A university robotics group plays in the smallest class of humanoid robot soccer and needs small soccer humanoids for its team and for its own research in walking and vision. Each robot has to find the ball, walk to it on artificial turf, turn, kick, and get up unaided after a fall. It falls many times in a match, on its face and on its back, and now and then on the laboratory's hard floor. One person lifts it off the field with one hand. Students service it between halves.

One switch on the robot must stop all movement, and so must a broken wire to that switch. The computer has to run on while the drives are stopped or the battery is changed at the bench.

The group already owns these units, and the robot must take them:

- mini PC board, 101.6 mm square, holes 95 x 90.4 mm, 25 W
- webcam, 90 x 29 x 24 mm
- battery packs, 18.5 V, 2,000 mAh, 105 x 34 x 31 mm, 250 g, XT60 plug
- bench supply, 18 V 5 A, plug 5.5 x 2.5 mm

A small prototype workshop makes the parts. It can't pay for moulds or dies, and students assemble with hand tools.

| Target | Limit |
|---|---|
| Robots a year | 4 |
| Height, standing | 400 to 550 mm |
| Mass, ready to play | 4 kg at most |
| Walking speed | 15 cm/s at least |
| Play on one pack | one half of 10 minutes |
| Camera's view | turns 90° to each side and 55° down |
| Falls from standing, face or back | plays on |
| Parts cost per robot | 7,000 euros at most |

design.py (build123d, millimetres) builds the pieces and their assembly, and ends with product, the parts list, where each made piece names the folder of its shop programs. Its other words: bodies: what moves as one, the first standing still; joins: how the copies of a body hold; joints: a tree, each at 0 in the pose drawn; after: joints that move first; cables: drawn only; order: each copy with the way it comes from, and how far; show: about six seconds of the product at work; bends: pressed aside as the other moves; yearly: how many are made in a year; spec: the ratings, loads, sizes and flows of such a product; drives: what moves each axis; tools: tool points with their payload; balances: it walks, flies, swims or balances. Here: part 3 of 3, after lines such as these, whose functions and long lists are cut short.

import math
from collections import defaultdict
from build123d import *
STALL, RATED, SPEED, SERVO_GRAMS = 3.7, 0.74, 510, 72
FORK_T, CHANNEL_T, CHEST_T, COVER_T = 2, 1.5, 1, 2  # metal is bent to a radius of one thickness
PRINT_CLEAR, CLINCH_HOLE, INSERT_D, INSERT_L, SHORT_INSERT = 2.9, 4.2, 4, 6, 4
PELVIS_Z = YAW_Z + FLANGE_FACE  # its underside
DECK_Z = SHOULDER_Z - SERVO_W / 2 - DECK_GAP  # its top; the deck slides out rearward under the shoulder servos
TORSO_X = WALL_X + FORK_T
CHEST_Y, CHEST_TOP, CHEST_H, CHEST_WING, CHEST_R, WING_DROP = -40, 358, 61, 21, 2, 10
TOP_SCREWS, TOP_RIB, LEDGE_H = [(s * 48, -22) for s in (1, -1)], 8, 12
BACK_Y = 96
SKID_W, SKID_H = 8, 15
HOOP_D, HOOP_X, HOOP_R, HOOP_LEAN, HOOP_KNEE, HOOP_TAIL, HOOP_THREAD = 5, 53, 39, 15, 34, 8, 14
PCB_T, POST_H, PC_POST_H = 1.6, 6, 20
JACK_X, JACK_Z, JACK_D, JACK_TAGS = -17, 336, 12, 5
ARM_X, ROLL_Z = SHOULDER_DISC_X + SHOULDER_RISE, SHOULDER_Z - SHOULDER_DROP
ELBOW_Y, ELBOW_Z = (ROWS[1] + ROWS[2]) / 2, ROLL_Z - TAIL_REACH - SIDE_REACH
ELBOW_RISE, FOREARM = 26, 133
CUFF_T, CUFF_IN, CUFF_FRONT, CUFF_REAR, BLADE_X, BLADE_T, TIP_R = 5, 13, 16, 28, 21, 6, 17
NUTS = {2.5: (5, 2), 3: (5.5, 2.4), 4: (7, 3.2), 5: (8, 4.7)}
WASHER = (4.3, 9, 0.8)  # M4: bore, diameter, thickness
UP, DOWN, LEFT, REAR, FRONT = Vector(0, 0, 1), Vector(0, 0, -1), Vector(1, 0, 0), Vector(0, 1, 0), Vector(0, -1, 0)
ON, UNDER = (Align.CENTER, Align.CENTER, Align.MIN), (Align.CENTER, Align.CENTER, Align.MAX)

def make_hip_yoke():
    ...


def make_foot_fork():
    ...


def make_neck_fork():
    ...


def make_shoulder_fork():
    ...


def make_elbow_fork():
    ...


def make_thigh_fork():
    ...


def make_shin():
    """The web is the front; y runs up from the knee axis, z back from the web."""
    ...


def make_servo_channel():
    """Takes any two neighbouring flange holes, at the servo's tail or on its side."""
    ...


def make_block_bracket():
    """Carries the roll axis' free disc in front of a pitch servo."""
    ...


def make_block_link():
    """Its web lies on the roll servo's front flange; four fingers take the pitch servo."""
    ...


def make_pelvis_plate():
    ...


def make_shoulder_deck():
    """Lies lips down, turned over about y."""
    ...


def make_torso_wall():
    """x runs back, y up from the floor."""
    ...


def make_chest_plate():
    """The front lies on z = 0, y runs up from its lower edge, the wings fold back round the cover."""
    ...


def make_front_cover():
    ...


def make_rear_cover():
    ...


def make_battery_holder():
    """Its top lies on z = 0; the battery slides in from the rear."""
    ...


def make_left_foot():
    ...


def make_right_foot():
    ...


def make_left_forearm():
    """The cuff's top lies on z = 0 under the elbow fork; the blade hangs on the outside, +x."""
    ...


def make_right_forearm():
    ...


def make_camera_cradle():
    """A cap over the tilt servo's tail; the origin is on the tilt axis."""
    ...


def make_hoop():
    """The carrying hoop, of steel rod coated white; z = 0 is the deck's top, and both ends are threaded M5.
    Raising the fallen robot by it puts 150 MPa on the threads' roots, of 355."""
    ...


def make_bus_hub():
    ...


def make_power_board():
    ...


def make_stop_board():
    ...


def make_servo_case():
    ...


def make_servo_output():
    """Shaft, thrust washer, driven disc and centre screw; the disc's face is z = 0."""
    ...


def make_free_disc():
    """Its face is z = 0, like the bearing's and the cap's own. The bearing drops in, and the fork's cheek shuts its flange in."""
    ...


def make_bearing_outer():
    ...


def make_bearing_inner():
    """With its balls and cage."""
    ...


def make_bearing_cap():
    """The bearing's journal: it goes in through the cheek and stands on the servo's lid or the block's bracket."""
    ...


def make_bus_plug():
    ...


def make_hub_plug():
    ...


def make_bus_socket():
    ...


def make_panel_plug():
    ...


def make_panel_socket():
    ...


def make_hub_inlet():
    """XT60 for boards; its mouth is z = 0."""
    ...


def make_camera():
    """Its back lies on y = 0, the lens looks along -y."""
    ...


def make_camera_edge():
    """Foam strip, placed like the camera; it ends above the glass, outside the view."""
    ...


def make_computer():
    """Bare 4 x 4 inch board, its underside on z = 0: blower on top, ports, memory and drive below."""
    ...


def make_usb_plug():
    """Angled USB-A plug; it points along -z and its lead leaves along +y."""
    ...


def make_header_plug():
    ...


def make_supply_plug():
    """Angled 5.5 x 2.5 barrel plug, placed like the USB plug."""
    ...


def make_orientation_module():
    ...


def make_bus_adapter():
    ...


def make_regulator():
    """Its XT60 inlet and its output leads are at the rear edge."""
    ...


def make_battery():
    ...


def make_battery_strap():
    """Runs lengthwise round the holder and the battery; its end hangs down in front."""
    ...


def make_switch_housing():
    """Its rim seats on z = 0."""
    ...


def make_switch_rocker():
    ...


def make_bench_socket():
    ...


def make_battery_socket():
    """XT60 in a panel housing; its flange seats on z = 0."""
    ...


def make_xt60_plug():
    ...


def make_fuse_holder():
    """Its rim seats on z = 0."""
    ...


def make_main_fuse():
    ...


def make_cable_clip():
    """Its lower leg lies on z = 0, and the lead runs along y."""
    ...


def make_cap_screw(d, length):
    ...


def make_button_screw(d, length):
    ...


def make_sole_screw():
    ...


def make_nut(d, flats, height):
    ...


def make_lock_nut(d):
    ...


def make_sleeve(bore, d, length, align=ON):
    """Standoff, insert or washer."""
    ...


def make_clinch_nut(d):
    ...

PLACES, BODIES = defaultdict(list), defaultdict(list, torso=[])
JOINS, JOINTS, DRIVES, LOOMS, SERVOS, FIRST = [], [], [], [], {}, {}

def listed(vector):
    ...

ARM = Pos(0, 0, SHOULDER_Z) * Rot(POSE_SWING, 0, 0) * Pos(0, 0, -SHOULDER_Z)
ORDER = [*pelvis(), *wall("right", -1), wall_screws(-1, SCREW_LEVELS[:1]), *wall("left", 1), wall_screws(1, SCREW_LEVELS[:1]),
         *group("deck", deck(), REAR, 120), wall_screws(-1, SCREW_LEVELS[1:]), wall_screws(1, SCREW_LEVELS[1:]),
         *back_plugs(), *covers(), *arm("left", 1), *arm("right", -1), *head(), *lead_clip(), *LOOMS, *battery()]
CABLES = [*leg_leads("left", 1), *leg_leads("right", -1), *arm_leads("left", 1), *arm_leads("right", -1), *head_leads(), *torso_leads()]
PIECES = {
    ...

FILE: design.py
    "Insert M3x4": {"bought": "INSERT M3x4"},
}


def stance(side, bend=0, swing=0, roll=0, yaw=0):
    """A leg with its knee bent and its sole level, swung forward, rolled out and turned out."""
    return {f"{side} hip yaw": yaw, f"{side} hip roll": roll, f"{side} hip pitch": -bend / 2 - swing, f"{side} knee": bend,
            f"{side} ankle pitch": swing - bend / 2, f"{side} ankle roll": -roll}


def reach(side, pitch=0, roll=0, elbow=0):
    return {f"{side} shoulder pitch": pitch, f"{side} shoulder roll": roll, f"{side} elbow": elbow}


def look(pan=0, tilt=0):
    return {"neck pan": pan, "head tilt": tilt}


SHOW = [
    {"move": {**look(-55, 20), **reach("left", 0, 10, -40), **reach("right", 0, 10, -40)}, "seconds": 0.7},
    {"move": look(55, 40), "seconds": 0.8},
    {"move": {**look(0, 58), **stance("left", 65, 12, 8, 20), **reach("left", 25, 15, -50), **reach("right", -35, 15, -70)}, "seconds": 0.6},
    {"move": {**stance("left"), **reach("left", 0, 12, -50), **reach("right", 0, 12, -50)}, "seconds": 0.4},
    {"move": {**stance("right", 65, 12, 8, 20), **reach("left", -35, 15, -70), **reach("right", 25, 15, -50)}, "seconds": 0.6},
    {"move": {**stance("right", 75, -18, 6), **reach("left", 20, 35, -30), **reach("right", -30, 35, -30)}, "seconds": 0.6},
    {"move": {**stance("right", 10, 55, 6), **look(0, 10), **reach("left", -50, 35, -40), **reach("right", 35, 35, -20)}, "seconds": 0.35},
    {"move": {**stance("right"), **look(0, -12), **reach("left", -140, 25, -30), **reach("right", -140, 25, -30)}, "seconds": 0.9},
    {"move": {**look(), **reach("left"), **reach("right")}, "seconds": 1},
]


def copies(piece, shape):
    return [at * shape for at in PLACES[piece]]


if __name__ == "__main__":
    assembly = Compound(children=[
        *copies("Pelvis plate", make_pelvis_plate()),  # Pelvis plate
        *copies("Shoulder deck", make_shoulder_deck()),  # Shoulder deck
        *copies("Torso wall", make_torso_wall()),  # Torso wall
        *copies("Front cover", make_front_cover()),  # Front cover
        *copies("Rear cover", make_rear_cover()),  # Rear cover
        *copies("Chest plate", make_chest_plate()),  # Chest plate
        *copies("Battery holder", make_battery_holder()),  # Battery holder
        *copies("Hoop", make_hoop()),  # Hoop
        *copies("Hip yoke", make_hip_yoke()),  # Hip yoke
        *copies("Block bracket", make_block_bracket()),  # Block bracket
        *copies("Block link", make_block_link()),  # Block link
        *copies("Thigh fork", make_thigh_fork()),  # Thigh fork
        *copies("Servo channel", make_servo_channel()),  # Servo channel
        *copies("Shin", make_shin()),  # Shin
        *copies("Foot fork", make_foot_fork()),  # Foot fork
        *copies("Left foot", make_left_foot()),  # Left foot
        *copies("Right foot", make_right_foot()),  # Right foot
        *copies("Shoulder fork", make_shoulder_fork()),  # Shoulder fork
        *copies("Elbow fork", make_elbow_fork()),  # Elbow fork
        *copies("Left forearm", make_left_forearm()),  # Left forearm
        *copies("Right forearm", make_right_forearm()),  # Right forearm
        *copies("Neck fork", make_neck_fork()),  # Neck fork
        *copies("Camera cradle", make_camera_cradle()),  # Camera cradle
        *copies("Bus hub", make_bus_hub()),  # Bus hub
        *copies("Power board", make_power_board()),  # Power board
        *copies("Stop board", make_stop_board()),  # Stop board
        *copies("Servo case", make_servo_case()),  # Servo case
        *copies("Servo output", make_servo_output()),  # Servo output
        *copies("Free disc", make_free_disc()),  # Free disc
        *copies("Bearing outer", make_bearing_outer()),  # Bearing outer
        *copies("Bearing inner", make_bearing_inner()),  # Bearing inner
        *copies("Bearing cap", make_bearing_cap()),  # Bearing cap
        *copies("Bus plug", make_bus_plug()),  # Bus plug
        *copies("Hub plug", make_hub_plug()),  # Hub plug
        *copies("Bus socket", make_bus_socket()),  # Bus socket
        *copies("Panel plug", make_panel_plug()),  # Panel plug
        *copies("Panel socket", make_panel_socket()),  # Panel socket
        *copies("Hub inlet", make_hub_inlet()),  # Hub inlet
        *copies("Power plug", make_xt60_plug()),  # Power plug
        *copies("Fuse holder", make_fuse_holder()),  # Fuse holder
        *copies("Main fuse", make_main_fuse()),  # Main fuse
        *copies("Camera edge", make_camera_edge()),  # Camera edge
        *copies("Camera", make_camera()),  # Camera
        *copies("Computer", make_computer()),  # Computer
        *copies("USB plug", make_usb_plug()),  # USB plug
        *copies("Header plug", make_header_plug()),  # Header plug
        *copies("Supply plug", make_supply_plug()),  # Supply plug
        *copies("Orientation module", make_orientation_module()),  # Orientation module
        *copies("Bus adapter", make_bus_adapter()),  # Bus adapter
        *copies("Regulator", make_regulator()),  # Regulator
        *copies("Battery", make_battery()),  # Battery
        *copies("Battery strap", make_battery_strap()),  # Battery strap
        *copies("Battery socket", make_battery_socket()),  # Battery socket
        *copies("Battery plug", make_xt60_plug()),  # Battery plug
        *copies("Switch housing", make_switch_housing()),  # Switch housing
        *copies("Switch rocker", make_switch_rocker()),  # Switch rocker
        *copies("Bench socket", make_bench_socket()),  # Bench socket
        *copies("Socket nut", make_nut(JACK_D, 14, 3)),  # Socket nut
        *copies("Cable clip", make_cable_clip()),  # Cable clip
        *copies("Screw M2x4", make_cap_screw(2, 4)),  # Screw M2x4
        *copies("Screw M2.5x6", make_cap_screw(2.5, 6)),  # Screw M2.5x6
        *copies("Screw M2.5x8", make_cap_screw(2.5, 8)),  # Screw M2.5x8
        *copies("Screw M2.5x10", make_cap_screw(2.5, 10)),  # Screw M2.5x10
        *copies("Screw M3x6", make_button_screw(3, 6)),  # Screw M3x6
        *copies("Screw M3x8", make_button_screw(3, 8)),  # Screw M3x8
        *copies("Screw M3x12", make_button_screw(3, 12)),  # Screw M3x12
        *copies("Screw M4x16", make_button_screw(4, 16)),  # Screw M4x16
        *copies("Sole screw", make_sole_screw()),  # Sole screw
        *copies("Nut M2.5", make_nut(2.5, *NUTS[2.5])),  # Nut M2.5
        *copies("Lock nut M3", make_lock_nut(3)),  # Lock nut M3
        *copies("Lock nut M4", make_lock_nut(4)),  # Lock nut M4
        *copies("Washer M4", make_sleeve(*WASHER)),  # Washer M4
        *copies("Hoop nut", make_nut(HOOP_D, *NUTS[HOOP_D])),  # Hoop nut
        *copies("Clinch nut M2.5", make_clinch_nut(2.5)),  # Clinch nut M2.5
        *copies("Clinch nut M3", make_clinch_nut(3)),  # Clinch nut M3
        *copies("Standoff M3x6", make_sleeve(3, CLINCH_HOLE, POST_H)),  # Standoff M3x6
        *copies("Standoff M3x20", make_sleeve(3, CLINCH_HOLE, PC_POST_H)),  # Standoff M3x20
        *copies("Insert M3", make_sleeve(3, INSERT_D, INSERT_L, UNDER)),  # Insert M3
        *copies("Insert M3x4", make_sleeve(3, INSERT_D, SHORT_INSERT, UNDER)),  # Insert M3x4
    ])

WEIGHT, SKID_BLOW = 33, 800  # newtons
LOADS = [{"on": "Hoop-1", "newtons": WEIGHT, "way": listed(UP)},  # it is carried
         {"on": "Hoop-1", "newtons": WEIGHT / 2, "way": listed(REAR)},  # it is raised off its face
         {"on": "Rear cover-1", "newtons": SKID_BLOW, "way": listed(FRONT), "at": [TORSO_X - SKID_W / 2, BACK_Y + SKID_H, PELVIS_Z + SKID_W]},  # it falls on its back
         {"on": "Chest plate-1", "newtons": SKID_BLOW, "way": listed(REAR), "at": [TOP_SCREWS[0][0], CHEST_Y - CHEST_T, DECK_Z]},  # or on its chest, which butts on the deck
         {"on": "Left forearm-1", "newtons": WEIGHT / 2, "way": listed(REAR)},  # it gets up
         {"on": "Left foot-1", "newtons": 2 * WEIGHT, "way": listed(UP)},  # it lands on one foot
         *[{"joint": f"left {joint}", "newton_metres": STALL} for joint in ("hip roll", "hip pitch", "knee", "ankle roll", "shoulder pitch")]]

product = {
    "name": "Small soccer humanoid robot",
    "yearly": 4,
    "pieces": PIECES,
    "bodies": dict(BODIES),
    "joins": JOINS,
    "joints": [{**joint, "after": FIRST[joint["name"]]} if joint["name"] in FIRST else joint for joint in JOINTS],
    "drives": DRIVES,
    "tools": [{"on": f"{side} forearm-1", "at": listed((ARM * Pos(s * (ARM_X + BLADE_X - BLADE_T / 2), ELBOW_Y, ELBOW_Z - FOREARM)).position), "payload_kg": 0}  # the blades' tips
              for side, s in (("Left", 1), ("Right", -1))],
    "balances": True,
    "bends": [["Battery strap-1", f"{piece}-{k}"] for piece in ("Hip yoke", "Thigh fork") for k in (1, 2)],  # its loose tab is pushed aside
    "cables": CABLES,
    "order": ORDER,
    "show": SHOW,
    "spec": {"grams": 3100, "size": [None, None, 490], "volts": 18.5, "loads": LOADS},
}
